We keep getting asked by plants that build electrical drives for help at the packing bench. One packer takes a finished unit off a trolley, turns it and lowers it into a carton, up to 300 times a day, and backs are giving out. I want a pneumatic rigid-arm load manipulator for that job: air carries the weight, the packer steers it by hand, and a gripper holds the unit by its sides. Each workplace packs one type of unit, 200 mm wide and up to 35 kg. Plan on 40 machines a year, a ten-year life and a middling price.

It must carry the 35 kg at a greatest reach of 2,370 mm from the centre of its mounting, with at least 700 mm of lift. It should swing all the way round, and the unit must turn either way without anyone counting turns. Guiding it up or down should take no more than 50 N. The roof can't carry anything and the beams are at 3.4 m. On the floor we get a 600 mm square of sound concrete. Keep the whole machine under 350 kg so the customer's small crane can place it. The only supply is dry, filtered shop air at 0.7 MPa; there is no electricity at the bench.

Safety matters most. The grip must hold at least twice the unit's weight, and must not let go while the unit hangs. If the air fails, nothing may drop or drift, and there should be enough air left to finish one more cycle. If a unit does slip out, the arm must not fly up. The jaws mustn't be able to crush a foot. And no scratches on painted sides, please.

---

**What the load does to the machine**

The payload alone makes 35 × 9.81 × 2.37 = 814 N m about the mounting. I estimate 1.8 kN m more for the arm and gripper, so the turret's foot and everything under it are sized for 2.6 kN m. That moment turns with the arm, so a fixed column sees it reverse. 300 lifts a day, 250 days a year for ten years, with a swing out and back each time, is 1.5 million half turns. Fatigue therefore sizes the column.

The 50 N hand limit rules out anything with much friction in the lift.

**A boom that stays level at its end**

The roof is not available, so the machine stands on a column. A carriage running up the column would be simple, but 2.6 kN m on rollers 300 mm apart presses them with 8.7 kN each. Even 0.5% rolling drag on both is 87 N, already over the limit. A tilting boom on ball bearings has far less drag.

A single boom would tilt the elbow with it. At 30°, the hanging mass on a 1.2 m swing arm would drive the elbow round with several hundred N m. So the boom is a parallelogram: two 80 mm square tubes, pivots 150 mm apart in height and 1,000 mm apart in length. The head stays upright, and the load's place on the swing arm doesn't change the balance.

Reach is 1,000 + 172 + 1,200 = 2,372 mm with the boom level. From 30° up to 16° down the lift is 1,000 × (0.500 + 0.276) = 776 mm.

**Balancing with one cylinder**

The cylinder stands behind the boom's pivots and pulls down on a 240 mm tail. The rod is in tension, so it cannot buckle. Arm and load need about 1.4 kN m at the pivot, or 5.8 kN at the tail. A 125 mm cylinder with a 32 mm rod has 11,470 mm² on the rod side and does it at 0.51 MPa. A 100 mm one would need 0.83 MPa, more than the mains give.

The payload changes the pressure by 343 N m / 0.24 m / 11,470 mm² = 0.125 MPa. Two regulators, "empty" and "loaded", are enough for one type of unit. A spring could not switch between the two states.

The cylinder's lever shrinks almost as the load's does. At the top it falls 3% short, which is about 40 N at the tool if the balance is set with the boom level, and half that if it is set between the ends. The boom uses 185 mm of the 250 mm stroke. A stop rod with polyurethane buffers ends the travel, so the piston never strikes its caps.

**Column and slewing**

The column is 140 × 5.6 mm tube in S235: 2.6 kN m / 76,400 mm³ = 34 MPa, reversing. That is a range of 68 MPa against 71 at two million cycles for a weld with ground toes, so the toes at the gussets' ends are ground after welding. Out and back is one cycle, so ten years bring 0.75 million. They allow 71 × (2 / 0.75)^(1/3) = 98 MPa, a factor of 1.45; 1.35 is asked where a break could hurt someone. That takes 66 MPa at two million cycles, which the toes would not reach as welded. The base plate is 500 mm square with eight M16 anchors; the worst corner pulls about 2.9 kN.

The turret hangs a short S355 spindle into a bearing housing on the column. Because the spindle turns with the load, slewing doesn't reverse its stress: 63 MPa at the 75 mm seat, and about 72 where it steps down to 68 mm. Two opposed tapered roller bearings take the moment, up to 24 kN each over 107 mm centres. Eight M12 bolts hold the housing, at 7.4 kN for the worst one. Air passes up the spindle's bore from a rotary fitting, so slewing has no end.

**Elbow, wrist and brakes**

The elbow shaft carries 1,090 N m on a 55 mm seat with a 30 mm bore: 73 MPa. It swings 150° each way to a buffered stop, so the air tubes can simply twist in its bore. The wrist must turn without end, so there its seven tubes pass a bought rotary union inside the drop post.

All three upright axes are moved by hand. Each has a caliper put on by springs (1,270 N) and released by air, so lost air means a locked arm. At a friction of 0.3 on both faces they hold 123 N m at the slew, 89 at the elbow and 53 at the wrist. A 1° lean asks 2,600 × sin 1° = 45 N m of the slew brake and 19 of the elbow's.

**Jaws that close parallel**

A jaw on a single pivot about 335 mm above the pads' middle would tilt 5° over 30 mm of opening and bear on an edge. Each jaw therefore hangs on two equal links, and a 100 mm compact cylinder works both through toggles. The gap runs from 260 to 188 mm. Rubber pads do the gripping, and the steel toes lie 2 mm behind their faces.

At 0.25 MPa I estimate 820 N per jaw after pin friction. At a friction of 0.5 that holds 820 N, or 2.4 times the unit's weight. A check valve in the closing port keeps the jaws shut if a tube comes off.

**Logic in air only**

Gripping and release each take two levers. Release also needs low pressure in the lift cylinder for a second, which means the unit is standing on something. The boom's lower stop would give the same signal, so a limit valve blocks release over the last 50 mm of travel.

If the run line loses pressure, the brakes go on and a blocking valve shuts the lift in. A rupture valve guards the cylinder port. If a unit slips out, a sensing plate between the jaws changes the balance to "empty", while throttles on both sides of the piston limit the rise.

A 12.8 litre receiver stands in the column. Between 0.7 and 0.55 MPa it gives 12.8 × 1.5 = 19 litres of free air.

**Making 40 a year**

That volume pays for no moulds or casting patterns. Plates are laser-cut (the 35 mm fork foot plasma-cut), tubes sawn, round pieces turned, and the frames welded. Welding pulls bores out of line, so bearing seats and bolt holes that matter are finished afterwards. The fork foot has milled rebates for bolted cheeks, so the pivots' load passes through no weld in the fork. On each pivot shaft one bearing locates and the other floats, which takes up the cheeks' tolerance. Cylinders, calipers, valves, unions, bearings and the receiver are bought.

**Tubes, assembly and service**

One conduit carries the tubes from the cabinet along the boom to the elbow. All but the elbow brake's run down its shaft, along the swing arm, through the wrist and down the post to the panel and the gripper. The column is anchored first, then the receiver goes in. Stub and turret are joined on the bench and bolted on, followed by fork, boom, head, cylinder, swing arm, post and gripper. Lids and cabinet door come off with screws, and a cover in the fork foot reaches the spindle's plug.

**Check against the brief**

- 35 kg at 2,370 mm: met, 2,372 mm with the boom level. Reach falls to 2,238 mm at the top and 2,333 mm at the bottom.
- Lift 700 mm: met, 776 mm; release works over all but the lowest 50.
- Full swing and endless turning of the unit: met.
- Hand force 50 N: to be tested. Imbalance takes 20 to 40 N before friction, and the speed valve's throttling adds an estimated 25 at 0.2 m/s. That makes 45 to 65 N, so the balance must be set between the ends. The speed valve's setting must be worked out against both the hand force and the lost unit.
- Beams at 3.4 m: met, about 3,040 mm with the boom up.
- 600 mm floor square: met, 500 mm.
- Under 350 kg: estimated at 270 to 310 kg; to be weighed.
- Air only, 0.7 MPa: met.
- Unit 200 mm wide: met, with 30 mm free each side when open.
- Into the carton: not shown. Each blade with its pads takes 16 mm beside the unit, and 46 when fully open, and the end stop reaches 20 mm past the unit's end; the buyer must give the carton's inside width and length.
- Grip of twice the weight: 2.4 estimated; to be tested on painted sides, with the scratch check. The end stop meets the unit with bare zinc-plated steel and needs a rubber face.
- No release while hanging: to be tested; missed for a unit under about 7 kg, which would not be recognised as hanging. For such units a feeler valve at each jaw must block the release until it touches what the unit is to stand on; how it reaches past the jaw's tip, and its place in the release line, have to be worked out.
- Nothing drops or drifts on air failure: to be tested for a loss of the mains; missed if the lift cylinder's own tube comes off. The rupture valve then shuts, but the boom sinks on its bleed, at an estimated 0.14 m/s. A pilot-operated stop valve that shuts tight when this tube loses its pressure must take its place in the port, with a release by hand so that the boom can still be let down for service; it may add to the hand force. Its pilot has to be worked out: taken between the speed valve and the cylinder, it would not feel a lost tube, and it must still hold the valve open at the 0.385 MPa of "empty".
- One more cycle: missed with two rises of 700 mm, one loaded and one empty, as the lift cylinder alone takes 1.93 × (6.1 + 4.85) = 21 litres. To be tested for shorter lifts, where a cycle takes an estimated 18 of the 19 litres, which is thin. A second receiver must be added, sized for the buyer's trolley and carton heights.
- Lost unit: to be tested; I expect a peak of 0.6 m/s and a rise of 420 mm. That rise stays open: how the sensing plate could also shut the blocking valve has to be worked out.
- Feet: 180 mm remain under the shut jaws at the lower stop, against 120 for a foot. A hard arrival that squashes the buffer by 30% takes about 30 of them for a moment, and sag under the arm's own weight an estimated 10, half of it from the column: 180 − 30 − 10 = 140 remain. With the stop at 18° down it would be 1,000 × (0.309 − 0.276) = 33 mm less, or 107, which is too little; so the stop collar ends the travel at 16°. Squash and sag are still to be tested.
- Ten years: to be tested. The column isn't shown to last yet: by calculation it passes only with the weld toes ground, and by just 7% (1.45 against 1.35). Weighing must first bear out the 1.8 kN m estimated for arm and gripper; if it is above 1.9, the column needs a thicker wall.
- Middling price: not costed; to be worked out for 40 a year before release.

The main trade-off is the pair of fixed balance pressures. They keep the logic simple, but a change of unit type means setting regulators and valves again.

**Open points, not yet in the model that follows**

- Stop valve in the lift cylinder's port: no machine is released without it.
- Feeler valves at the jaws: hold up only workplaces with units under about 7 kg.
- Second receiver, a rubber face on the end stop, and a way to shut the blocking valve when a unit is lost.

design.py (build123d, millimetres) builds the pieces and their assembly, and ends with product, the parts list, where each made piece names the folder of its shop programs. Its other words: bodies: what moves as one, the first standing still; joins: how the copies of a body hold; joints: a tree, each at 0 in the pose drawn; stops: copies that meet at the end of a range; loops: pins that close a linkage; followers: pushed along until they touch; cables: drawn only; order: each copy with the way it comes from, and how far; show: about six seconds of the product at work; stands: false if it is held, hung or bolted down; mounted: what a wall, door or bench holds; carries: the load of its use; yearly: how many are made in a year; spec: the ratings, loads, sizes and flows of such a product; drives: what moves each axis; tools: tool points with their payload. Part 1 of 6:

FILE: design.py
"""Column-mounted pneumatic rigid-arm manipulator, 35 kg at 2,370 mm, with a parallel gripper."""
from functools import cache
from math import atan2, cos, degrees, dist, radians, sin, sqrt, tan

from build123d import *


# ---- Pose
FOOT_TURN, BASE_TURN, SLEW, LIFT, SWING_TURN, TOOL_TURN, UNION_TURN = 17, 5, -48, 28, 175, 214.5, 30
LIFT_MAX, LIFT_MIN = 30, -16  # from level; even with its buffer squashed, the lower stop leaves 120 for a foot under the shut jaws, ISO 13854

# ---- Base, column and stub
BASE_W, BASE_T, ANCHOR_AT, JACK_AT = 500, 20, 210, 100
GUSSET_T, GUSSET_OUT, GUSSET_H = 8, 180, 190
# Slewing at full reach and load reverses 35 MPa in the column; with the toes ground at the gussets' ends (class 71) it lasts 2 million half turns.
COLUMN_D, COLUMN_WALL, TURRET_WALL, FLANGE_Z = 140, 5.6, 4.5, 1470
COLUMN_BORE, BASE_HOLE = COLUMN_D - 2 * COLUMN_WALL, 56
FLANGE_D, FLANGE_T, FLANGE_PCD = 210, 18, 176
RIB_T, TUBE_HOLE, PILOT_HOLE = 8, 15, 9
G1_8, G1_4, G1_2 = (9.728, 0.907), (13.157, 1.337), (20.955, 1.814)  # pipe threads, ISO 228: diameter, pitch
RECEIVER_D, RECEIVER_L, RECEIVER_WALL, RECEIVER_END, RECEIVER_PORT = 120, 1230, 2, 9, (-20, -33)  # it stands inside the column, which holds no pressure
RECEIVER_FOOT, RECEIVER_FOOT_PCD, RECEIVER_BAND, RECEIVER_BAND_Z = (20, 40), 80, (RECEIVER_D, 132, 30), (60, 1140)
INLET_HOLE_Z, INLET_X, INLET_BLOCK, INLET_PITCH, DUMP_VALVE_L = 42, 135, (30, 110, 30), 36, 44
INLET_SCREWS = [(9, 18), (-9, -18)]
STUB_D, STUB_H, COLLAR_D, COLLAR_T, COLLAR_PCD = 127, 130, 160, 12, 142
STUB_HOLE, STUB_VENT_Z = 96, 100
STUB_Z = FLANGE_Z + FLANGE_T
DISC_T, DISC_HOLES, SLEW_DISC_D, ELBOW_DISC_D, STOP_INSET = 8, 20, 350, 260, 17
SLEW_DISC_Z = STUB_Z + STUB_H + COLLAR_T

# ---- Bearings: bore, outside, width
SLEW_BEARING, TAPER_BEARING, ELBOW_BEARING, WRIST_BEARING = (75, 115, 25), (50, 90, 21.75), (55, 90, 23), (45, 75, 20)  # 32015, 30210, 32011, 32009
PIVOT_BEARING, TAIL_BEARING = (30, 62, 16), (20, 42, 12)  # 6206, 6004
SEAT, BALL_SEAT, CUP_GRIP, TAIL_GRIP = 0.02, 0.012, 0.03, 0.01  # m5 under a cone, k5 under a ball bearing, N7 round a cup, M6 round a tail bearing
SLEW_BORE, TAPER_BORE, WRIST_BORE = (bearing[1] - CUP_GRIP for bearing in (SLEW_BEARING, TAPER_BEARING, WRIST_BEARING))
TAIL_BORE, SLEW_SEAL = TAIL_BEARING[1] - TAIL_GRIP, (90, 120, COLLAR_T)
ELBOW_SEAL, WRIST_SEAL, TAB_WASHER_T, THREAD_RELIEF = (63, 90, 10), (55, 75, 8), 1.25, 3
ELBOW_SEAL_ROOM, WRIST_SEAL_ROOM = ELBOW_SEAL[2] + 2, WRIST_SEAL[2] + 2
SPINDLE_KEYWAY, ELBOW_KEYWAY, WRIST_KEYWAY = (6, 3, 21), (6, 3, 19), (6, 2.5, 15)  # width, depth, length

# ---- Turret
SPINDLE_TOP, HUB_Z, DECK_Z, DECK_T = 1802, 1650, 1660, 20
CROWN_Z, CROWN_T, CROWN_W = 2135, 15, 196
NIPPLE_Z, SPINDLE_NECK, SPINDLE_BORE, SPINDLE_ROOT = 1776, 40, 19, 1.5
HUB_D, HUB_H, HUB_BORE, DECK_HOLE = 130, 40, 80, 116
LUG_T, LUG_EYE_T, LUG_EYE_L, CLEVIS_GAP, CLEVIS_X, CLEVIS_Z, CLEVIS_PIN_D = 25, 24, 80, 25.4, -238, 1718, 25
BRACKET_Y, BRACKET_Z, BRACKET_W, BRACKET_H, BRACKET_T, BRACKET_R, BRACKET_SCREW = 122, 1860, 62, 204, 5, 6, (20, 48)
BRACKET_LEG = BRACKET_Y - sqrt((COLUMN_D / 2) ** 2 - (BRACKET_W / 2 - 2) ** 2)
TONGUE_T, TONGUE_PLAY, CALIPER_INSET, CALIPER_BOLT = 12, 0.3, 20, (-42, 27)

# Turned pieces: rows of (diameter, length) from z = 0, outside and inside
# The spindle hangs from the turret and turns with the load, so slewing doesn't reverse its stress: 2,600 N m give 63 MPa at the upper cone, and tilt it 1.5 arcmin.
SPINDLE = ([(SPINDLE_NECK, SPINDLE_TOP - HUB_Z - 50), (HUB_BORE - 0.2, 50), (SLEW_SEAL[0], HUB_Z - STUB_Z - STUB_H), (SLEW_BEARING[0] + SEAT, 28), (68, 45), (58, 32),
            (TAPER_BEARING[0] + SEAT, 23.75), (47.6, THREAD_RELIEF), (50, 18.25)], [(G1_2[0], 16), (SPINDLE_BORE, 302), (G1_2[0], 16)])
STUB_TUBE = ([(STUB_D, STUB_H)], [(TAPER_BORE, TAPER_BEARING[2]), (80, 12), (104, STUB_H - TAPER_BEARING[2] - 12 - SLEW_BEARING[2]), (SLEW_BORE, SLEW_BEARING[2])])
LOWER_HUB = ([(HUB_D, DECK_Z - HUB_Z), (DECK_HOLE - 0.4, HUB_Z + HUB_H - DECK_Z)], [(HUB_BORE, HUB_H)])
NIPPLE = ([(16, 7), (13.6, 3), (20, 80)], [(9, 78), (G1_4[0], 12)])

# ---- Fork and boom
FORK_Z, FORK_W, FORK_GAP, FORK_H, CHEEK_T = CROWN_Z + CROWN_T, 175, 136, 460, 12
FOOT_T, FOOT_H, FOOT_SCREW_X, FOOT_SCREW_Z, FOOT_DOWEL_X = 12, 35, 71.5, 24.5, 38
CROWN_SCREWS, BLOCK_SCREWS = ([(i * x, j * y) for i in (1, -1) for j in (1, -1)] for x, y in ((42, 82), (77, 34)))
TIE_X, TIE_Z, TIE_T, TIE_H, TIE_SCREWS = 55, 37, 15, 42, (8, 31)
FORK_TOP_W, FORK_TOP_SCREW_X, CLIP_AT, SPARE_CLIP_HOLES = 110, 46, (20, 8), [(-10, 54), (10, 54)]
ACCESS_D, COVER, COVER_SCREWS = 84, (92, 124, 3), [(19, 53), (-19, -53)]  # over the spindle's plug
PIVOT_Z, PIVOT_GAP, BOOM, TAIL = 2473, 150, 1000, 240
ARM_W, ARM_WALL, ARM_R, ARM_END = 80, 3, 7.5, 45
BOSS_D, BOSS_L, SET_SCREW_Y = 50, 134, 58
HOUSING_D, HOUSING_SPIGOT, HOUSING_T, HOUSING_PCD, PIVOT_FLOAT = 108, 74, 8, 88, 0.3
TAIL_T, TAIL_NOSE, SWIVEL_AT, SWIVEL_W, SWIVEL_H, SWIVEL_L, RETAINER_PCD = 12, 465, 160, 40, 40, ARM_W - 2, 51
TAIL_H, TAIL_TAPER, TAIL_TIP = 84, 125, 46
TAIL_FACE, TAIL_FACE_D, TAIL_PLAY = 51, 63, 0.1  # the retainers' seats are spot-faced after welding, this far from the arm's middle
TAIL_RING_Y = TAIL_FACE - TAIL_PLAY - TAIL_BEARING[2]
# The limit valve stands on the swivel; the stop collar pushes its roller aside over the last 50 of the tool's way down
LIMIT_Y, LIMIT_BODY, LIMIT_SCREWS, LIMIT_PORTS = 30, ((-15, 42), (-5, 9), (0, 32)), [(10, 0), (-10, 0)], (26, 36)
ROLLER_D, ROLLER_Z, LIMIT_TRAVEL = 10, 25, 2
BOOM_BUFFER, BUFFER_WASHER = (13, 38, 16), (13, 37, 3)  # bore, outside, height; the washer spreads the collar's push over the buffer
SWIVEL_REACH = SWIVEL_H / 2 + BOOM_BUFFER[2] + BUFFER_WASHER[2]
STOP_PIN_X, STOP_PIN_Z, STOP_COLLAR_H, COLLAR_NUT_H, STOP_ROD_L, STOP_LUG_T = -150, 2205, 22, 6, 420, 11.8
BOSS = ([(38, 4), (BOSS_D - 0.2, BOSS_L - 8), (38, 4)], [(30.05, BOSS_L)])
PIVOT_SHAFT = ([(30 + BALL_SEAT, 3.4), (28.6, 1.6), (30 + BALL_SEAT, BOSS_L + 2 * PIVOT_BEARING[2]), (28.6, 1.6), (30 + BALL_SEAT, 3.4)], [])  # grooves for DIN 471 30
HOUSING = ([(HOUSING_SPIGOT - 0.05, 13.5), (HOUSING_SPIGOT - 1, 1.5), (HOUSING_D, HOUSING_T)],
           [(56, 2 - PIVOT_FLOAT), (62, 16 + 2 * PIVOT_FLOAT), (65, 2.15), (62, 2.55)])  # groove for DIN 472 62; this bearing locates its shaft
FLOATING_HOUSING = ([(HOUSING_SPIGOT - 0.05, 15.5), *HOUSING[0][1:]], [(PIVOT_BEARING[1], 25)])  # the other one slides 4 each way, to suit the cheeks
TAIL_PIN = ([(TAIL_BEARING[0] - 0.03, 2 * (TAIL_FACE - TAIL_PLAY) - 0.6)], [])  # it slides in, and its end screws clamp the inner rings
ROD_BLOCK_W, ROD_BLOCK_T, ROD_BLOCK_DROP, ROD_BLOCK_R = 50, 36, 80, 12  # bright bar, h11
TAIL_SPACER = ([(27, TAIL_RING_Y - ROD_BLOCK_T / 2)], [(20.1, TAIL_RING_Y - ROD_BLOCK_T / 2)])
TRUNNION_D = 20
TRUNNION = ([(TRUNNION_D - 0.08, TAIL_T + 3), (24, 6)], [(10.5, TAIL_T + 9)])
STOP_COLLAR = ([(26, STOP_COLLAR_H)], [(12, STOP_COLLAR_H)])

# ---- Lift cylinder, 125 bore x 250 stroke, from its clevis pin
CYL_BORE, CYL_STROKE, CYL_CAP_W, CYL_CAP_T, CYL_TIE, CYL_ROD_D = 125, 250, 148, 32, 115, 32
CYL_REAR, PISTON_T, ROD_OUT, CYL_SPIGOT, CYL_PORT_L, RUPTURE_VALVE_L = 76, 50, 345, 8, 22, 12
CYL_BARREL = CYL_STROKE + PISTON_T + 2 * CYL_SPIGOT

# ---- Head and elbow; heights from the top of the swing arm
HEAD_REACH, HEAD_DROP, HEAD_BACK, HEAD_DEPTH = 172, 280, 72, 208
HEAD_PLATE_X, HEAD_PLATE_TOP = 92, -88
ELBOW_FLANGE, ELBOW_FLANGE_T, ARM_FLANGE_T = (156, 144), 15, 10
ELBOW_SCREWS = [(x, y) for x in (-65, 0, 65) for y in (58, -58)]
ELBOW_JACKS = [(x, y) for x in (-43, 43) for y in (58, -58)]
ELBOW_DISC_Z, ELBOW_DISC_PCD, ELBOW_TUBE_D, ELBOW_TUBE_H, ELBOW_CAP_PCD = 46, 80, 110, 144, 100
# The loaded arm, swung into its stop at 1 m/s, strikes with 11 kN, or 19 if the buffer were solid.
# At 19 kN the post bears 195 MPa, the horn 250, and each of the disc's six dowels 12 kN without the screws' friction.
ELBOW_BUFFER, HORN_Z, HORN_T, HORN_ROOT, HORN_BORE, DISC_DOWEL = (20, 38, 12), ELBOW_DISC_Z + DISC_T + 2, 10, (-29, 34), 100, (8, 20)
ELBOW_TUBE_Z, ELBOW_SHAFT_Z, ELBOW_STOP_D, ELBOW_STOP_R, ELBOW_RANGE = HORN_Z + HORN_T, 15, 23, ELBOW_DISC_D / 2 - STOP_INSET, 150
ELBOW_NUT_ROOM, ELBOW_CAP_T, ELBOW_ROOT = 20, 8, 1.5
ELBOW_TUBE = ([(ELBOW_TUBE_D, ELBOW_TUBE_H)], [(TAPER_BORE, ELBOW_SEAL_ROOM + ELBOW_BEARING[2]), (80, ELBOW_TUBE_H - ELBOW_SEAL_ROOM - ELBOW_NUT_ROOM - ELBOW_BEARING[2] - TAPER_BEARING[2]),
                                               (TAPER_BORE, TAPER_BEARING[2] + ELBOW_NUT_ROOM)])
# 1,090 N m give 73 MPa under the lower cone, and 160 in the root radius of its shoulder.
ELBOW_SHAFT = ([(59.8, 10), (96, 21), (ELBOW_SEAL[0], 32), (ELBOW_BEARING[0] + SEAT, 25), (54, 63), (TAPER_BEARING[0] + SEAT, 22), (47.6, THREAD_RELIEF), (50, 17)], [(30, 193)])
ELBOW_STOP = ([(ELBOW_STOP_D, 15)], [(11, 4), (17, 11)])
BUFFER_FOOT, BUFFER_SPIGOT = 1.5, (16, 7)
BUFFER_POST = ([(BUFFER_SPIGOT[0] - 0.03, BUFFER_SPIGOT[1]), (ELBOW_BUFFER[1] - 4, BUFFER_FOOT), (ELBOW_BUFFER[0] - 0.1, ELBOW_BUFFER[2])],
               [(10, BUFFER_SPIGOT[1] + BUFFER_FOOT + ELBOW_BUFFER[2])])
ELBOW_CAP = ([(ELBOW_TUBE_D, ELBOW_CAP_T)], [(32, ELBOW_CAP_T)])

# ---- Swing arm, wrist and post; heights from the top of the swing arm
SWING, SWING_BACK, SWING_HOLE_X, SWING_TOP_HOLE_X, SWING_COPE = 1200, 73, 1020, 1025, 15
SWING_HOLE_D, SWING_TOP_HOLE_D, SWING_SLOT = 34, 40, (8, 56, 18)  # the slot's middle, length and width
ARM_TEE = (1078, 28)
WRIST_D, WRIST_Z, WRIST_UPPER_Z = 88, -104, -20
DRUM_D, DRUM_Z, DRUM_H, DRUM_WEB, DRUM_HOLE_Z, DRUM_EDGE = 148, -178, 68, 10, 17, 3
POST_W, POST_WALL, POST_R, POST_FLANGE_D, POST_FLANGE_T, POST_PCD = 60, 2.5, 6, 118, 10, 96
WRIST_FLANGE_T, POST_RIB_T, POST_RIB_H, TOOL_Z = 10, 4, 45, -982
WRIST_SHAFT_Z = DRUM_Z + DRUM_H - DRUM_WEB - WRIST_FLANGE_T
POST_TOP, POST_FOOT = WRIST_SHAFT_Z - POST_FLANGE_T, TOOL_Z + POST_FLANGE_T
WRIST_TUBE = ([(WRIST_D, 125)], [(WRIST_BORE, WRIST_SEAL_ROOM + WRIST_BEARING[2]), (68, 54), (WRIST_BORE, 41)])
WRIST_ROOT = 1  # the blow on the elbow's stop at 1 m/s bends the shaft to 175 MPa
WRIST_SHAFT = ([(POST_FLANGE_D, WRIST_FLANGE_T), (WRIST_SEAL[0], 26), (WRIST_BEARING[0] + SEAT, 22), (44, 50), (WRIST_BEARING[0] + SEAT, 20), (42.6, THREAD_RELIEF), (45, 13)], [(28, 144)])
WRIST_CAP_T, WRIST_CAP_PCD = 3, 81.5
DRUM = ([(DRUM_D, DRUM_H)], [(DRUM_D - 2 * DISC_T, DRUM_H - DRUM_WEB), (WRIST_SEAL[0] + 3, 1.5), (WRIST_SEAL[0] + 0.1, DRUM_WEB - 1.5)])
# The rotary union hangs in the post, under the shaft, with its ports in the open. A tube from the wrist's cap holds its core (2 N m of drag give 1.3 MPa),
# and a square plate that lies in the post turns its housing
KEY_D, KEY_WALL, UNION_HUB_T, STANDOFF_L, STANDOFF_PCD = 25, 2, 12, 40, 41
UNION_D, UNION_L, UNION_HEAD, UNION_CORE, UNION_PCD = 50, 110, 10, 30, 25
DRIVER_W, DRIVER_T, DRIVER_HOLE, DRIVER_PCD = 53, 6, 36, 43
UNION_HUB_Z = DRUM_Z + DRUM_HOLE_Z - UNION_HUB_T / 2  # a key reaches its set screws through the drum's holes
UNION_HUB = ([(UNION_D, UNION_HUB_T)], [(KEY_D + 0.2, UNION_HUB_T)])

# ---- Gripper; heights from the post's foot, x toward the panel
NECK_H, GRIP_PLATE_T = 45, 12
GRIP_W, GRIP_H, GRIP_BOLTS, GRIP_STROKE, GRIP_ROD_D, GRIP_ROD_OUT = 113.5, 107, 89, 40, 20, 9  # ISO 21287, 100 x 40
GRIP_TOP = -POST_FLANGE_T - NECK_H - GRIP_PLATE_T
GRIP_FOOT = GRIP_TOP - GRIP_H
YOKE_T, YOKE_GAP, YOKE_TOP_T, YOKE_TOP_W, STEM_Z = 8, 48, 10, 124, -541
YOKE_Z = GRIP_FOOT - YOKE_TOP_T
PIVOT_X, GRIP_PIVOT_Z, LINK, LEVER = (40, 83), -319, (49, -60), (10, 36)  # 260 open, 188 shut; on the 200 wide part each jaw presses with 0.64 of the rod's force
CROSS_PIN, CROSS_TOP = (18, -223), GRIP_FOOT - GRIP_ROD_OUT
TOGGLE = (PIVOT_X[1] + LEVER[0] - CROSS_PIN[0], GRIP_PIVOT_Z + LEVER[1] - CROSS_PIN[1])
LINK_T, LEVER_T, LINK_R, TOGGLE_T, PIN_D, BUSH_D = 20, 19, 16, 8, 14, 20
CARRIER_Z, CARRIER_T, SOCKET_W, SOCKET_BAR, SOCKET_Z = GRIP_PIVOT_Z + LINK[1], 6, 36, 25, (-481, -404)
CARRIER_PINS = [(PIVOT_X[0] + LINK[0], CARRIER_Z), (PIVOT_X[1] + LINK[0], CARRIER_Z), (173, -357)]
BLADE_X, BLADE_T, DOUBLER_T, PAD_T, TRIM_W, PLUNGER_Z = 133, 10, 6, 3, 4, -444
PLAY, PLUNGER_HOLE = 0.3, 6.5  # at each side of a piece that slides
SOCKET_PLAY, TOE_OUT = 0.1, 1  # the socket's bars are set to the tongue with a feeler; the toe lies 2 behind the pad's face
SOCKET_X = (BLADE_X - DOUBLER_T - SOCKET_PLAY, BLADE_X + BLADE_T + SOCKET_PLAY)
SOCKET_HOLE, SOCKET_SCREW_Z = 16, (-417, -469)
BLADE_TOP, BLADE_TIP, TONGUE_TOP, PAD_TOP = -491, -735, -412, -572
BLADE_EDGE = [(43, BLADE_TOP - 32), (43, -630), (36, -650), (34, BLADE_TIP)]
GRIP_PIN = ([(PIN_D - 0.08, YOKE_GAP + 2 * (YOKE_T + PLAY))], [])
TOGGLE_EYE, TOGGLE_GAP = 10, LEVER_T + 2 * PLAY
TOGGLE_SEAT = [(9.2, 1.5), (TOGGLE_EYE - 0.05, TOGGLE_T - 1.5 + PLAY), (8, 1.05), (TOGGLE_EYE - 0.05, 2)]  # groove for DIN 6799 8
TOGGLE_PIN = ([*reversed(TOGGLE_SEAT), (PIN_D - 0.05, TOGGLE_GAP), *TOGGLE_SEAT], [])
YOKE_BUSH = ([(BUSH_D + 0.07, YOKE_GAP - 2 * PLAY)], [(PIN_D, YOKE_GAP - 2 * PLAY)])
CARRIER_BUSH = ([(BUSH_D + 0.07, SOCKET_W - 0.4)], [(PIN_D, SOCKET_W - 0.4)])
SPACER_D, SPACER_SCREW_WAY = 26, (0.6, 0, 0.8)
CARRIER_SPACER = ([(SPACER_D, SOCKET_W - 0.4)], [(PIN_D, SOCKET_W - 0.4)])
GUIDE_Z, GUIDE_T, GUIDE_SCREW_X, SENSE_TRAVEL, SENSE_Z, SENSE_T = -490, 10, 13, 10, -575, 10  # the valve trips at 2 of the travel
PUCK, PUCK_SCREWS, BUSH_SCREWS = (56, 30, 25), [(19, 0), (-19, 0)], [(11, 0), (-11, 0)]
SENSE_BOSS, PUCK_POCKET = (56, 5), 17  # the part meets the boss first, near the pin, so the guide can't cock
SENSE_PIN_L = GUIDE_Z + GUIDE_T - SENSE_Z - SENSE_T - PUCK[2] + SENSE_TRAVEL
BUSH_L = SENSE_PIN_L - GUIDE_T - SENSE_TRAVEL
GUIDE_BUSH = ([(PUCK_POCKET - 1, SENSE_TRAVEL), (32, BUSH_L - SENSE_TRAVEL)], [(10.2, BUSH_L)])  # the puck stops on its shoulder
SENSE_FORK_X, SENSE_FORK_Y, SENSE_FORK_T = (10, 20), -35, 16
SENSE_FORK_SCREWS = [(s * sum(SENSE_FORK_X) / 2, SENSE_FORK_Y - SENSE_FORK_T / 2) for s in (1, -1)]
BAR_W, BAR_Z, BAR_H, BAR_SCREW_Z, BAR_DOWEL_Z, BAR_REACH, SLIDER_Y, SLIDER_STEP = 19, -544, 14, -516, -534, 172, 110, 25
SLIDER, SLIDER_SCREWS, SLIDER_SLOT = (40, 44, 22), (15, 15), (BAR_W + 2 * PLAY, BAR_H + 2 * PLAY)
END_STOP_W, END_STOP_T, END_STOP_R, END_STOP = 60, 4, 4, (82, 222, 52, 16)  # start, knee, drop, lip

# ---- Control panel; x across, y up the slope, z out of the lids
PANEL_AT, PANEL_TILT = (218, -87), 23
HANDLE_D, HANDLE_WALL, HANDLE_R, HANDLE_W, HANDLE_H = 22, 3, 34, 468, 388  # 25 for the fingers between rail and lid
HANDLE_PLUG = ([(HANDLE_D - 2 * HANDLE_WALL - 0.2, 70)], [])  # backs the upper weld, and keeps the clamp from crushing the tube
SHEET_T, SHEET_R, CORNER_GAP = 1.5, 1.5, 0.5
BOX_W, BOX_L, BOX_D, BOX_X, BOX_Z, LID_LIP, LID_SCREW_Y = 104, 354, 82, 144, -75, 18, 158
LID_Z, LID_SCREW_Z, TAB_T, TAB_SCREW, BOX_HOLE_Z = BOX_Z + BOX_D + SHEET_R + SHEET_T, -2, 6, (22, -26), -55
BOX_HOLE_D, BOX_UNIT, BOX_UNIT_Y, BOX_UNIT_SCREW = 28, (24, 60, 26), (-38, -115), 20
LEVER_X, LEVER_Y, DIAL_Y, KNOB_Y, NECK_D, GAUGE_D = 23, (-7, -69, -131), 133, 58, 12, 40
CLAMP, CLAMP_SCREW, CLAMP_HEAD, CLAMP_GAP, PANEL_POST = (56, 52, 17), (20, 17.5), (11, 6.5), 0.5, (20, 56)
PANEL_POST_X = PANEL_AT[0] - CLAMP_GAP - CLAMP[2] - PANEL_POST[0] / 2
PANEL_FOOT, PANEL_FOOT_SCREW = (60, 94, 10), (22, 39)

# ---- Cabinet; z out of its back wall
CABINET_W, CABINET_H, CABINET_D, CABINET_Z, DOOR_LIP, SUBPLATE_T = 250, 336, 146, 1886, 18, 5
CABINET_SCREWS = [(i * BRACKET_SCREW[0], BRACKET_Z - CABINET_Z + j * BRACKET_SCREW[1]) for i in (1, -1) for j in (1, -1)]
DOOR_SCREW_Y, DOOR_SCREW_Z = 120, CABINET_D - 9
AIR_UNITS = {  # place, size, the ports on top
    "manifold": ((46, 62), (24, 84, 40), [(0, 32 - 16 * k) for k in range(5)]),
    "booster": ((72, -71), (56, 50, 56), [(0, 0)]),
    "blocker": ((72, -134), (36, 24, 52), [(12, 0), (0, 0), (-12, 0)]),  # the pilot, and two taps on the cylinder's side
    **{name: ((-78, y), (36, 36, 60), [(13, 0), (-13, 6), (-13, -6)]) for name, y in (("empty", 124), ("loaded", 78))},  # the inlet and two outlets
    **{name: ((-72, 40 - 26 * row), (60, 18, 36), [(25 - 50 * k / (count - 1), 0) for k in range(count)])
       for row, (name, count) in enumerate((("alarm", 2), ("creep", 5), ("load", 5), ("shuttle", 3), ("timer", 3), ("weigh", 3), ("park", 3), ("hold", 4)))},
    **{name: (place, (44, 12, 16), [(16.5 - 11 * k, 0) for k in range(4)]) for name, place in (("brakes", (80, 126)), ("raise", (0, -103)), ("lower", (0, -25)))},
}
CONDUIT_AT, FEED_AT, PILOT_AT, SIGNAL_AT, LIFT_OUT_AT = (-30, 66), (20, 24), (-2, 16), (100, 70), (72, 46)  # across, and out of the back wall
CABINET_VENT = (-95, 146)  # in the back wall

PITCH = {3: 0.5, 4: 0.7, 5: 0.8, 6: 1, 8: 1.25, 10: 1.5, 12: 1.75, 16: 2}
CLEAR = {3: 3.4, 4: 4.5, 5: 5.5, 6: 6.6, 8: 9, 10: 11, 12: 13.5, 16: 18}
UP, DOWN, XP, XM, YP, YM = (0, 0, 1), (0, 0, -1), (1, 0, 0), (-1, 0, 0), (0, 1, 0), (0, -1, 0)
SIDES = (1, -1)
ON_BASE = (Align.CENTER, Align.CENTER, Align.MIN)


# ---- Features that many pieces share
def outline(*corners):
    """A flat outline through corners (x, y) or (x, y, radius)."""
    with BuildSketch(mode=Mode.PRIVATE) as sketch:
        points = [c[:2] for c in corners]
        area = sum(a[0] * b[1] - a[1] * b[0] for a, b in zip(points, points[1:] + points[:1]))
        Polygon(*(points if area > 0 else points[::-1]), align=None)
        for corner in corners:
            if len(corner) > 2:
                fillet(sketch.vertices().sort_by_distance(corner[:2])[0], corner[2])
    return sketch.sketch


def both_halves(*corners):
    """The corners of the right half, and their mirror image."""
    return [*corners, *((-c[0], *c[1:]) for c in reversed(corners))]


def ring_of(diameter, count, first=0):
    return [(diameter / 2 * cos(radians(first + k * 360 / count)), diameter / 2 * sin(radians(first + k * 360 / count))) for k in range(count)]


def grid_of(x, y):
    return [(i * x, j * y) for i in SIDES for j in SIDES]


def at(point, axis=UP):
    return Plane(origin=point, z_dir=axis).location


def rod(point, axis, diameter, length, mode=Mode.ADD):
    with Locations(at(point, axis)):
        Cylinder(diameter / 2, length, align=ON_BASE, mode=mode)


def block(x, y, z, mode=Mode.ADD):
    """A box between two values on each axis."""
    with Locations((min(x), min(y), min(z))):
        Box(abs(x[1] - x[0]), abs(y[1] - y[0]), abs(z[1] - z[0]), align=Align.MIN, mode=mode)


def bore(points, way, diameter, depth, blind=False):
    """Holes from the points along the way; a blind one ends in the drill's point."""
    with Locations(*(at(p, way) for p in points)):
        Cylinder(diameter / 2, depth, align=ON_BASE, mode=Mode.SUBTRACT)
        if blind:
            with Locations((0, 0, depth)):
                Cone(diameter / 2, 0, diameter / 2 / tan(radians(59)), align=ON_BASE, mode=Mode.SUBTRACT)


def tap(points, way, size, depth, pitch=None):
    """Blind tapped holes, drilled three pitches deeper than the thread."""
    pitch = pitch or PITCH[size]
    bore(points, way, size, depth)
    bore(points, way, round(size - pitch + 0.01, 1), depth + 3 * pitch, blind=True)


def pierce(points, diameter, thickness):
    bore([(x, y, 0) for x, y in points], UP, diameter, thickness)


def countersink(points, size, top, way=DOWN):
    with Locations(*(at((x, y, top), way) for x, y in points)):
        Cone(1.12 * size + 0.05, 0, 1.12 * size + 0.05, align=ON_BASE, mode=Mode.SUBTRACT)


def contour(rows, inside=False):
    """(radius, z) along the rows of a turned piece. Ends and shoulders are chamfered, a thread to its root; grooves stay sharp."""
    out, points, z = -1 if inside else 1, [], 0
    radii = [d / 2 for d, _ in rows]
    step = lambda a, b: 9 if not 0 <= b < len(rows) else out * (radii[a] - radii[b])
    groove = lambda k: 0 < k < len(rows) - 1 and step(k, k - 1) < 0 and step(k, k + 1) < 0 and rows[k][1] <= 8
    for k, (r, (_, length)) in enumerate(zip(radii, rows)):
        edge = 1 if rows[k][1] > 10 and r > 15 and not inside else 0.5
        first, last = (0 if groove(n) or step(k, n) < 0.4 else min(edge, step(k, n)) for n in (k - 1, k + 1))
        points += [(r - out * first, z), (r, z + first), (r, z + length - last), (r - out * last, z + length)]
        z += length
    points = [(round(r, 4), round(z, 4)) for r, z in points]
    return [p for p, q in zip(points, [None, *points]) if p != q]


def length_of(turned):
    return sum(length for _, length in turned[0])


def turn(turned, root=0, edge=0):
    """Revolves the section of a turned piece about z; root is the radius at the foot of the shoulders that face up, edge that of its top rim."""
    outer = contour(turned[0])
    outer = [(*p, root) if root and a[1] == p[1] and a[0] - p[0] > 1.5 * root else p for a, p in zip([outer[0], *outer], outer)]
    if edge:
        outer[-2:] = [(outer[-2][0], outer[-1][1], edge)]
    inner = contour(turned[1], True) if turned[1] else [(0, 0), (0, length_of(turned))]
    revolve(Plane.XZ * outline(*outer, *reversed(inner)), Axis.Z)


def keyway(turned, width, depth, length):
    """The slot for a tab washer, at the top of a shaft."""
    r, top = turned[0][-1][0] / 2, length_of(turned)
    block((r - depth, r + 1), (-width / 2, width / 2), (top - length, top), Mode.SUBTRACT)
    bore([(r - depth, 0, top - length)], XP, width, depth + 1)


def square_tube(width, wall, radius):
    with BuildSketch(mode=Mode.PRIVATE) as sketch:
        RectangleRounded(width, width, radius)
        RectangleRounded(width - 2 * wall, width - 2 * wall, radius - wall, mode=Mode.SUBTRACT)
    return sketch.sketch


def channel(width, depth, t, r):
    """The section of a bent U that stands on y = 0."""
    return outline(*both_halves((width / 2, 0, r + t), (width / 2, depth), (width / 2 - t, depth), (width / 2 - t, t, r)))


def tray(width, length, depth):
    """A folded tray; its long walls lap the short ones above the corner reliefs."""
    t, bend = SHEET_T, SHEET_T + SHEET_R
    extrude(Plane.XZ * channel(width, depth, t, SHEET_R), length / 2 - bend, both=True)
    extrude(Plane.YZ * channel(length, depth, t, SHEET_R), width / 2 - bend, both=True)
    for s in SIDES:
        block((s * (width / 2 - t), s * width / 2), (-length / 2, length / 2), (bend + t, depth))
        block((-width / 2 + t + CORNER_GAP, width / 2 - t - CORNER_GAP), (s * (length / 2 - t), s * length / 2), (bend + t, depth))


def hexagon(z, across, height, mode=Mode.ADD):
    with BuildSketch(Plane.XY.offset(z), mode=Mode.PRIVATE) as sketch:
        RegularPolygon(across / 2, 6, major_radius=False)
    extrude(sketch.sketch, height, mode=mode)


# ---- Base and column
# The anchor studs are bonded 125 deep in the concrete, but are drawn only down to the floor
ANCHORS = [(i * ANCHOR_AT, j * ANCHOR_AT) for i in (-1, 0, 1) for j in (-1, 0, 1) if i or j]
BASE_JACKS = grid_of(ANCHOR_AT, JACK_AT) + grid_of(JACK_AT, ANCHOR_AT)
FLANGE_BOLTS, FLANGE_JACKS = ring_of(FLANGE_PCD, 8, 22.5), ring_of(FLANGE_PCD, 4, 45)


def make_base_plate():
    with BuildPart() as p:
        extrude(outline(*both_halves((BASE_W / 2, -BASE_W / 2, 15), (BASE_W / 2, BASE_W / 2, 15))), BASE_T)
        pierce(ANCHORS, CLEAR[16], BASE_T)
        pierce(BASE_JACKS, 16, BASE_T)
        pierce([(0, 0)], BASE_HOLE, BASE_T)  # no water stays in the column
        tap([(INLET_X + x, y, BASE_T) for x, y in INLET_SCREWS], DOWN, 5, 12)
    return p.part


def make_gusset():
    with BuildPart() as p:
        extrude(outline((0, 0), (GUSSET_OUT, 0), (GUSSET_OUT, 8), (95, 80, 300), (20, GUSSET_H, 10), (0, GUSSET_H)), GUSSET_T)
        pierce([(92, 35)], 28, GUSSET_T)
    return p.part


def make_column():
    with BuildPart() as p:
        rod((0, 0, 0), UP, COLUMN_D, FLANGE_Z - FLANGE_T - BASE_T)
        bore([(0, 0, 0)], UP, COLUMN_BORE, FLANGE_Z)
        bore([(COLUMN_D / 2, 0, INLET_HOLE_Z - BASE_T)], XM, TUBE_HOLE, 2 * COLUMN_WALL)
    return p.part


def make_column_flange():
    with BuildPart() as p:
        rod((0, 0, 0), UP, FLANGE_D, FLANGE_T)
        pierce([(0, 0)], COLUMN_BORE, FLANGE_T)
        pierce(FLANGE_BOLTS, CLEAR[12], FLANGE_T)
    return p.part


def make_column_rib():
    with BuildPart() as p:
        extrude(outline((0, 0), (33, 0), (33, -8), (12, -72, 5), (0, -72)), RIB_T)
    return p.part


def make_stub_flange():
    with BuildPart() as p:
        rod((0, 0, 0), UP, FLANGE_D, FLANGE_T)
        pierce([(0, 0)], STUB_HOLE, FLANGE_T)
        pierce(FLANGE_BOLTS, CLEAR[12], FLANGE_T)
        pierce(FLANGE_JACKS, 12, FLANGE_T)
    return p.part


def make_stub_tube():
    """The housing of the slew bearings."""
    with BuildPart() as p:
        turn(STUB_TUBE)
        bore([(STUB_D / 2, 0, STUB_VENT_Z)], XM, 4, 14)  # the way in for grease
    return p.part


def make_stub_rib():
    with BuildPart() as p:
        extrude(outline((0, 0), (37, 0), (14, STUB_H), (0, STUB_H)), RIB_T)
    return p.part


def make_stub_collar():
    with BuildPart() as p:
        rod((0, 0, 0), UP, COLLAR_D, COLLAR_T)
        pierce([(0, 0)], SLEW_SEAL[1], COLLAR_T)
        pierce(ring_of(COLLAR_PCD, 8, 22.5), 6, COLLAR_T)
    return p.part


def make_spindle():
    """Upside down. Its bore leads the air from the column to the nipple; both ends are G1/2 ports, ISO 228."""
    with BuildPart() as p:
        turn(SPINDLE, SPINDLE_ROOT)
        bore([(SPINDLE_NECK / 2, 0, SPINDLE_TOP - NIPPLE_Z)], XM, NIPPLE[0][0][0], 15)
        keyway(SPINDLE, *SPINDLE_KEYWAY)
    return p.part


def brake_disc(diameter, centre, stop_holes):
    rod((0, 0, 0), UP, diameter, DISC_T)
    pierce([(0, 0)], centre, DISC_T)
    pierce(stop_holes, 8, DISC_T)


def make_slew_disc():
    """Its ring of holes takes the stop bolts that a site may set; none is fitted, so the turret turns all round"""
    with BuildPart() as p:
        brake_disc(SLEW_DISC_D, 100, ring_of(SLEW_DISC_D - 2 * STOP_INSET, DISC_HOLES, 180 / DISC_HOLES))
        pierce(ring_of(COLLAR_PCD, 8, 22.5), CLEAR[6], DISC_T)
        countersink(ring_of(COLLAR_PCD, 8, 22.5), 6, DISC_T)
    return p.part


# ---- Turret
def make_deck():
    with BuildPart() as p:
        extrude(outline((-278, -36, 6), (-10, -90, 200), (102, -73, 8), (102, 73, 8), (-10, 90, 200), (-278, 36, 6)), DECK_T)
        pierce([(0, 0)], DECK_HOLE, DECK_T)
    return p.part


def make_turret_tube():
    with BuildPart() as p:
        rod((0, 0, 0), UP, COLUMN_D, CROWN_Z - DECK_Z - DECK_T)
        bore([(0, 0, 0)], UP, COLUMN_D - 2 * TURRET_WALL, CROWN_Z)
        bore([(COLUMN_D / 2, 0, NIPPLE_Z - DECK_Z - DECK_T)], XM, 20.5, 2 * TURRET_WALL)
    return p.part


def make_lower_hub():
    with BuildPart() as p:
        turn(LOWER_HUB)
    return p.part


def make_crown():
    with BuildPart() as p:
        extrude(outline(*both_halves((FORK_W / 2, -CROWN_W / 2, 3), (FORK_W / 2, CROWN_W / 2, 3))), CROWN_T)
        pierce([(0, 0)], 104, CROWN_T)
        pierce(CROWN_SCREWS + BLOCK_SCREWS, CLEAR[10], CROWN_T)
    return p.part


def make_cylinder_lug():
    """In the turret's x and z, from the top of the deck."""
    r, eye, end = COLUMN_D / 2, CLEVIS_Z - DECK_Z - DECK_T, CLEVIS_X - 34
    with BuildPart() as p:
        extrude(outline((-r, 0), (-r, 338), (-r - 12, 338), (-130, 24, 30), (CLEVIS_X + 44, 24, 10), (CLEVIS_X + 24, eye + 30, 24),
                        (CLEVIS_X - 30, eye + 30, 26), (end, 0)), LUG_T)
        pierce([(CLEVIS_X, eye)], CLEVIS_PIN_D, LUG_T)
        for s in SIDES:  # the eye is milled to fit the clevis
            block((end, end + LUG_EYE_L), (0, eye + 30), ((LUG_T + s * LUG_EYE_T) / 2, (1 + s) * LUG_T / 2), Mode.SUBTRACT)
    return p.part


def make_bracket():
    """Its face lies on z = 0; the legs are cut to the turret."""
    with BuildPart() as p:
        extrude(Plane.YZ * channel(BRACKET_H, BRACKET_LEG, BRACKET_T, BRACKET_R), BRACKET_W / 2, both=True)
        bore([(0, -BRACKET_H, BRACKET_Y)], YP, COLUMN_D, 2 * BRACKET_H)
        pierce(grid_of(*BRACKET_SCREW), 5, BRACKET_T)
    return p.part


def make_slew_tongue():
    """From the caliper's axis and the middle of the disc, as the other tongues."""
    under = DECK_Z - SLEW_DISC_Z - DISC_T / 2
    with BuildPart() as p:
        extrude(outline((-82, 12), (-30, 12, 3), (-30, 38), (-53, 38), (-53, under), (-82, under)), TONGUE_T)
        pierce([CALIPER_BOLT], CLEAR[8], TONGUE_T)
    return p.part


def make_nipple():
    """It leads the air out of the spindle's neck, through the turret's wall."""
    with BuildPart() as p:
        turn(NIPPLE)
    return p.part


# ---- Fork
def make_fork_foot():
    """One piece. The cheeks stand in its two milled rebates, and are screwed and dowelled to their walls."""
    with BuildPart() as p:
        extrude(outline(*both_halves((FORK_W / 2, -CROWN_W / 2, 3), (FORK_W / 2, CROWN_W / 2, 3))), FOOT_H)
        for s in SIDES:
            block((-FORK_W / 2, FORK_W / 2), (s * FORK_GAP / 2, s * CROWN_W / 2), (FOOT_T, FOOT_H), Mode.SUBTRACT)
            tap([(k * FOOT_SCREW_X, s * FORK_GAP / 2, FOOT_SCREW_Z) for k in (-1, 0, 1)], (0, -s, 0), 10, 16)
            bore([(k * FOOT_DOWEL_X, s * FORK_GAP / 2, FOOT_SCREW_Z) for k in SIDES], (0, -s, 0), 6, 15, blind=True)
        pierce([(0, 0)], ACCESS_D, FOOT_H)
        pierce(CROWN_SCREWS, 10, FOOT_T)
        pierce(BLOCK_SCREWS, 10, 23)
        pierce(BLOCK_SCREWS, 10 - PITCH[10], FOOT_H)
        tap([(x, y, FOOT_H) for x, y in COVER_SCREWS], DOWN, 5, 10)
    return p.part


def make_slew_cover():
    x, y, t = COVER
    with BuildPart() as p:
        extrude(outline(*both_halves((x / 2, -y / 2, 8), (x / 2, y / 2, 8))), t)
        pierce(COVER_SCREWS, CLEAR[5], t)
    return p.part


def pivot_seats(points):
    pierce(points, HOUSING_SPIGOT, CHEEK_T)
    pierce([(x + u, y + v) for x, y in points for u, v in ring_of(HOUSING_PCD, 6, 90)], 6, CHEEK_T)


def make_fork_cheek():
    """Heights from the top of the turret."""
    with BuildPart() as p:
        extrude(outline(*both_halves((FORK_W / 2, FOOT_T), (FORK_W / 2, FORK_H - 48, 10), (FORK_TOP_W / 2 + 6, FORK_H, 8))), CHEEK_T)
        pivot_seats([(0, PIVOT_Z - FORK_Z), (0, PIVOT_Z - PIVOT_GAP - FORK_Z)])
        pierce([(0, PIVOT_Z - PIVOT_GAP / 2 - FORK_Z)], 12, CHEEK_T)
        pierce([(k * FOOT_SCREW_X, FOOT_SCREW_Z) for k in (-1, 0, 1)], CLEAR[10], CHEEK_T)
        pierce([(k * FOOT_DOWEL_X, FOOT_SCREW_Z) for k in SIDES], 6, CHEEK_T)
        pierce([(k * TIE_X, TIE_Z + z) for k in SIDES for z in TIE_SCREWS] + [(k * FORK_TOP_SCREW_X, FORK_H - CHEEK_T / 2) for k in (-1, 0, 1)], CLEAR[6], CHEEK_T)
    return p.part


def make_fork_tie():
    with BuildPart() as p:
        extrude(outline(*both_halves((FORK_GAP / 2, 0), (FORK_GAP / 2, TIE_H), (FORK_GAP / 2 - 24, TIE_H), (FORK_GAP / 2 - 24, 20, 4))), TIE_T)
        for s in SIDES:
            tap([(s * FORK_GAP / 2, z, TIE_T / 2) for z in TIE_SCREWS], (-s, 0, 0), 6, 15)
    return p.part


def make_fork_top():
    with BuildPart() as p:
        Box(FORK_TOP_W, FORK_GAP, CHEEK_T, align=ON_BASE)
        for s in SIDES:
            tap([(k * FORK_TOP_SCREW_X, s * FORK_GAP / 2, CHEEK_T / 2) for k in (-1, 0, 1)], (0, -s, 0), 6, 15)
        pierce([CLIP_AT, *SPARE_CLIP_HOLES], 6, CHEEK_T)
    return p.part


def make_stop_lug():
    """From the stop rod's pin; its root lies round the rear edge of the fork's foot."""
    root, foot = -FORK_W / 2 - STOP_PIN_X, FORK_Z - STOP_PIN_Z
    with BuildPart() as p:
        extrude(outline((root, foot + 2), (root, foot + FOOT_H), (root + 18, foot + FOOT_H), (root + 18, foot + FOOT_H + 12), (14, 13, 12), (-13, 13, 12), (-13, -13, 12),
                        (10, -15, 20), (root - 10, foot + 2, 6)), STOP_LUG_T)
        pierce([(0, 0)], 12.2, STOP_LUG_T)
    return p.part


# ---- Boom
def make_arm():
    with BuildPart() as p:
        extrude(Plane.YZ.offset(-ARM_END) * square_tube(ARM_W, ARM_WALL, ARM_R), BOOM + 2 * ARM_END)
        bore([(x, 0, -ARM_W / 2) for x in (0, BOOM)], UP, BOSS_D, ARM_W)
    return p.part


def make_boss():
    with BuildPart() as p:
        turn(BOSS)
        bore([(BOSS_D / 2, 0, BOSS_L / 2 + SET_SCREW_Y)], XM, 6, BOSS_D / 2 - 12)
    return p.part


def make_tail_plate():
    with BuildPart() as p:
        h, knee, tip = TAIL_H / 2, TAIL_NOSE - TAIL_TAPER, TAIL_TIP / 2
        extrude(outline((-TAIL, -h), (knee, -h, 40), (TAIL_NOSE, -tip, 4), (TAIL_NOSE, tip, 4), (knee, h, 40), (-TAIL, h)), TAIL_T)
        rod((-TAIL, 0, 0), UP, TAIL_H, TAIL_T)
        bore([(-TAIL, 0, TAIL_FACE - ARM_W / 2)], UP, TAIL_FACE_D, TAIL_T)
        pierce([(0, 0)], BOSS_D + 0.2, TAIL_T)
        pierce([(-TAIL, 0)], TAIL_BORE, TAIL_T)
        pierce([(x - TAIL, y) for x, y in ring_of(RETAINER_PCD, 4, 45)], 4, TAIL_T)
        pierce([(-SWIVEL_AT, 0)], TRUNNION_D, TAIL_T)
    return p.part


def make_pivot_shaft():
    with BuildPart() as p:
        turn(PIVOT_SHAFT)
    return p.part


def housing(turned):
    with BuildPart() as p:
        turn(turned)
        pierce(ring_of(HOUSING_PCD, 6, 90), CLEAR[6], length_of(turned))
    return p.part


def make_pivot_housing():
    return housing(HOUSING)


def make_floating_housing():
    return housing(FLOATING_HOUSING)


def make_retainer():
    with BuildPart() as p:
        rod((0, 0, 0), UP, 61, 3)
        pierce([(0, 0)], 37, 3)
        pierce(ring_of(RETAINER_PCD, 4, 45), CLEAR[4], 3)
    return p.part


def end_tapped(turned, size, depth):
    with BuildPart() as p:
        turn(turned)
        tap([(0, 0, 0)], UP, size, depth)
        tap([(0, 0, length_of(turned))], DOWN, size, depth)
    return p.part


def make_tail_pin():
    return end_tapped(TAIL_PIN, 8, 18)


def make_tail_washer():
    with BuildPart() as p:
        rod((0, 0, 0), UP, 33, 5)
        pierce([(0, 0)], CLEAR[8], 5)
    return p.part


def make_tail_spacer():
    with BuildPart() as p:
        turn(TAIL_SPACER)
    return p.part

def make_rod_block():
    """From its pin; the piston rod's M27 x 2 end screws in from below."""
    w = ROD_BLOCK_W / 2
    with BuildPart() as p:
        extrude(outline(*both_halves((w, -ROD_BLOCK_DROP), (w, w, ROD_BLOCK_R))), ROD_BLOCK_T)
        pierce([(0, 0)], TAIL_BEARING[0], ROD_BLOCK_T)
        tap([(0, -ROD_BLOCK_DROP, ROD_BLOCK_T / 2)], YP, 27, 46, 2)
    return p.part


def make_swivel():
    with BuildPart() as p:
        Box(SWIVEL_H, SWIVEL_W, SWIVEL_L, align=ON_BASE)
        tap([(0, 0, 0)], UP, 10, 18)
        tap([(0, 0, SWIVEL_L)], DOWN, 10, 18)
        bore([(-SWIVEL_H / 2, 0, SWIVEL_L / 2)], XP, 12.5, SWIVEL_H)
        tap([(SWIVEL_H / 2, x, SWIVEL_L / 2 + LIMIT_Y) for x, _ in LIMIT_SCREWS], XM, 4, 10)
    return p.part


def make_trunnion():
    with BuildPart() as p:
        turn(TRUNNION)
    return p.part


def make_stop_collar():
    with BuildPart() as p:
        turn(STOP_COLLAR)
    return p.part


# ---- Head and elbow
def make_head_cheek():
    front = HEAD_REACH + ELBOW_TUBE_D / 2
    with BuildPart() as p:
        extrude(outline((-HEAD_BACK, -HEAD_DEPTH, 14), (front, -HEAD_DEPTH, 14), (front, -82, 22), (24, 58, 22), (-HEAD_BACK, 58, 16)), CHEEK_T)
        block([HEAD_REACH + x for x in HORN_ROOT], (HORN_Z + HORN_T - HEAD_DROP, -HEAD_DEPTH), (0, CHEEK_T))  # carries the stop horn
        pivot_seats([(0, 0), (0, -PIVOT_GAP)])
    return p.part


def make_head_plate():
    with BuildPart() as p:
        block((HEAD_PLATE_X, HEAD_REACH + 24), (-FORK_GAP / 2, FORK_GAP / 2), (0, CHEEK_T))
        pierce([(HEAD_REACH, 0)], ELBOW_TUBE_D + 0.4, CHEEK_T)
    return p.part


def make_head_back():
    with BuildPart() as p:
        block((-FORK_GAP / 2, FORK_GAP / 2), (-HEAD_DEPTH + 8, HEAD_PLATE_TOP), (0, RIB_T))
        pierce([(0, -144)], 60, RIB_T)
    return p.part


def make_head_tie():
    with BuildPart() as p:
        Box(20, 20, FORK_GAP, align=ON_BASE)
    return p.part


def make_elbow_tube():
    with BuildPart() as p:
        turn(ELBOW_TUBE)
        tap([(x, y, ELBOW_TUBE_H) for x, y in ring_of(ELBOW_CAP_PCD, 4, 45)], DOWN, 4, 9)
    return p.part


def make_elbow_tongue():
    root, sole = ELBOW_TUBE_D / 2 - ELBOW_DISC_D / 2 + CALIPER_INSET, HEAD_DROP - HEAD_DEPTH - ELBOW_DISC_Z - DISC_T / 2
    with BuildPart() as p:
        extrude(outline((root, 12), (-30, 12, 3), (-30, 38), (-39, 38), (-39, 60), (root, sole + 58)), TONGUE_T)
        pierce([CALIPER_BOLT], CLEAR[8], TONGUE_T)
    return p.part


DISC_SCREWS, DISC_DOWELS = ring_of(ELBOW_DISC_PCD, 6), ring_of(ELBOW_DISC_PCD, 6, 30)


def make_elbow_shaft():
    hub = ELBOW_DISC_Z - ELBOW_SHAFT_Z
    with BuildPart() as p:
        turn(ELBOW_SHAFT, ELBOW_ROOT)
        tap([(x, y, hub) for x, y in DISC_SCREWS], DOWN, 8, 14)
        bore([(x, y, hub) for x, y in DISC_DOWELS], DOWN, DISC_DOWEL[0], 15, blind=True)
        keyway(ELBOW_SHAFT, *ELBOW_KEYWAY)
    return p.part


def elbow_plate(thickness):
    x, y = ELBOW_FLANGE[0] / 2, ELBOW_FLANGE[1] / 2
    extrude(outline(*both_halves((x, -y, 3), (x, y, 3))), thickness)


def make_elbow_flange():
    with BuildPart() as p:
        elbow_plate(ELBOW_FLANGE_T)
        pierce([(0, 0)], 60.6, ELBOW_FLANGE_T)
        pierce(ELBOW_SCREWS, 12, ELBOW_FLANGE_T)
    return p.part


def make_elbow_disc():
    with BuildPart() as p:
        brake_disc(ELBOW_DISC_D, ELBOW_SEAL[0] + 2 * ELBOW_ROOT, ring_of(2 * ELBOW_STOP_R, DISC_HOLES))
        pierce(DISC_SCREWS, 8.4, DISC_T)
        pierce(DISC_DOWELS, DISC_DOWEL[0], DISC_T)
        pierce([(-ELBOW_STOP_R, 0)], BUFFER_SPIGOT[0], DISC_T)
    return p.part


def make_elbow_stop():
    with BuildPart() as p:
        turn(ELBOW_STOP)
    return p.part


def make_buffer_post():
    with BuildPart() as p:
        turn(BUFFER_POST)
    return p.part


def make_stop_horn():
    """From the elbow's axis. It is welded under the elbow's tube and the cheek; its tip reaches into the buffer's path beside the caliper."""
    x, y = ELBOW_STOP_R * cos(radians(180 - ELBOW_RANGE)), ELBOW_STOP_R * sin(radians(180 - ELBOW_RANGE)) - ELBOW_BUFFER[1] / 2
    inner, outer, (back, front) = CALIPER_LUG + 2, FORK_GAP / 2 + CHEEK_T + 4, HORN_ROOT
    with BuildPart() as p:
        extrude(outline((back - 4, outer, 3), (front + 4, outer, 6), (73, 56, 10), (x - 14, y, 20), (x + 6, y, 2), (x + 6, JAW_W + 2, 2), (x, JAW_W + 2, 1), (x, inner, 4), (back - 4, inner)), HORN_T)
        pierce([(0, 0)], HORN_BORE, HORN_T)
    return p.part


def make_elbow_cap():
    with BuildPart() as p:
        turn(ELBOW_CAP)
        pierce(ring_of(ELBOW_CAP_PCD, 4, 45), CLEAR[4], ELBOW_CAP_T)
    return p.part


# ---- Swing arm, wrist and post
def make_swing_arm():
    with BuildPart() as p:
        extrude(Plane.YZ.offset(-SWING_BACK) * square_tube(ARM_W, ARM_WALL, ARM_R), SWING_BACK + SWING - SWING_COPE)
        bore([(SWING, 0, -ARM_W / 2)], UP, WRIST_D + 0.2, ARM_W)
        bore([(0, 0, ARM_W / 2)], DOWN, SWING_TOP_HOLE_D, ARM_WALL)
        bore([(SWING_TOP_HOLE_X, 0, ARM_W / 2)], DOWN, SWING_TOP_HOLE_D, ARM_WALL)
        bore([(*ARM_TEE, ARM_W / 2)], DOWN, 4, ARM_WALL)
        bore([(SWING_HOLE_X, 0, -ARM_W / 2)], UP, SWING_HOLE_D, ARM_WALL)
        with BuildSketch(Plane.XY.offset(-ARM_W / 2)):
            with Locations((SWING_SLOT[0], 0)):
                SlotOverall(*SWING_SLOT[1:])
        extrude(amount=ARM_WALL, mode=Mode.SUBTRACT)
    return p.part


def make_swing_end():
    with BuildPart() as p:
        extrude(outline(*both_halves((ARM_W / 2 - 1, 1 - ARM_W / 2, ARM_R), (ARM_W / 2 - 1, ARM_W / 2 - 1, ARM_R))), 3)
    return p.part


def make_arm_flange():
    with BuildPart() as p:
        elbow_plate(ARM_FLANGE_T)
        pierce([(0, 0)], 40, ARM_FLANGE_T)
        pierce(ELBOW_SCREWS, CLEAR[12], ARM_FLANGE_T)
        pierce(ELBOW_JACKS, 10, ARM_FLANGE_T)
    return p.part


def make_arm_rib():
    with BuildPart() as p:
        extrude(outline((0, 0), (30, 0), (30, -5), (4, -58), (0, -58)), 5)
    return p.part


WRIST_CAP_SCREWS = ring_of(WRIST_CAP_PCD, 3)


def make_wrist_tube():
    with BuildPart() as p:
        turn(WRIST_TUBE)
        tap([(x, y, length_of(WRIST_TUBE)) for x, y in WRIST_CAP_SCREWS], DOWN, 3, 7)
    return p.part


def make_wrist_tongue():
    """The caliper lies on its side: x points down, y toward the elbow."""
    top, root = DRUM_Z + CALIPER_INSET + ARM_W, WRIST_D / 2 - DRUM_D / 2 + DISC_T / 2
    with BuildPart() as p:
        extrude(outline((top, root), (top + 24, root), (top + 24, 6, 4), (-30, 14), (-30, 38), (top, 38)), TONGUE_T)
        pierce([CALIPER_BOLT], CLEAR[8], TONGUE_T)
        pierce([(top + 14, 18)], 15, TONGUE_T)
    return p.part


POST_SCREWS = ring_of(POST_PCD, 6, 30)
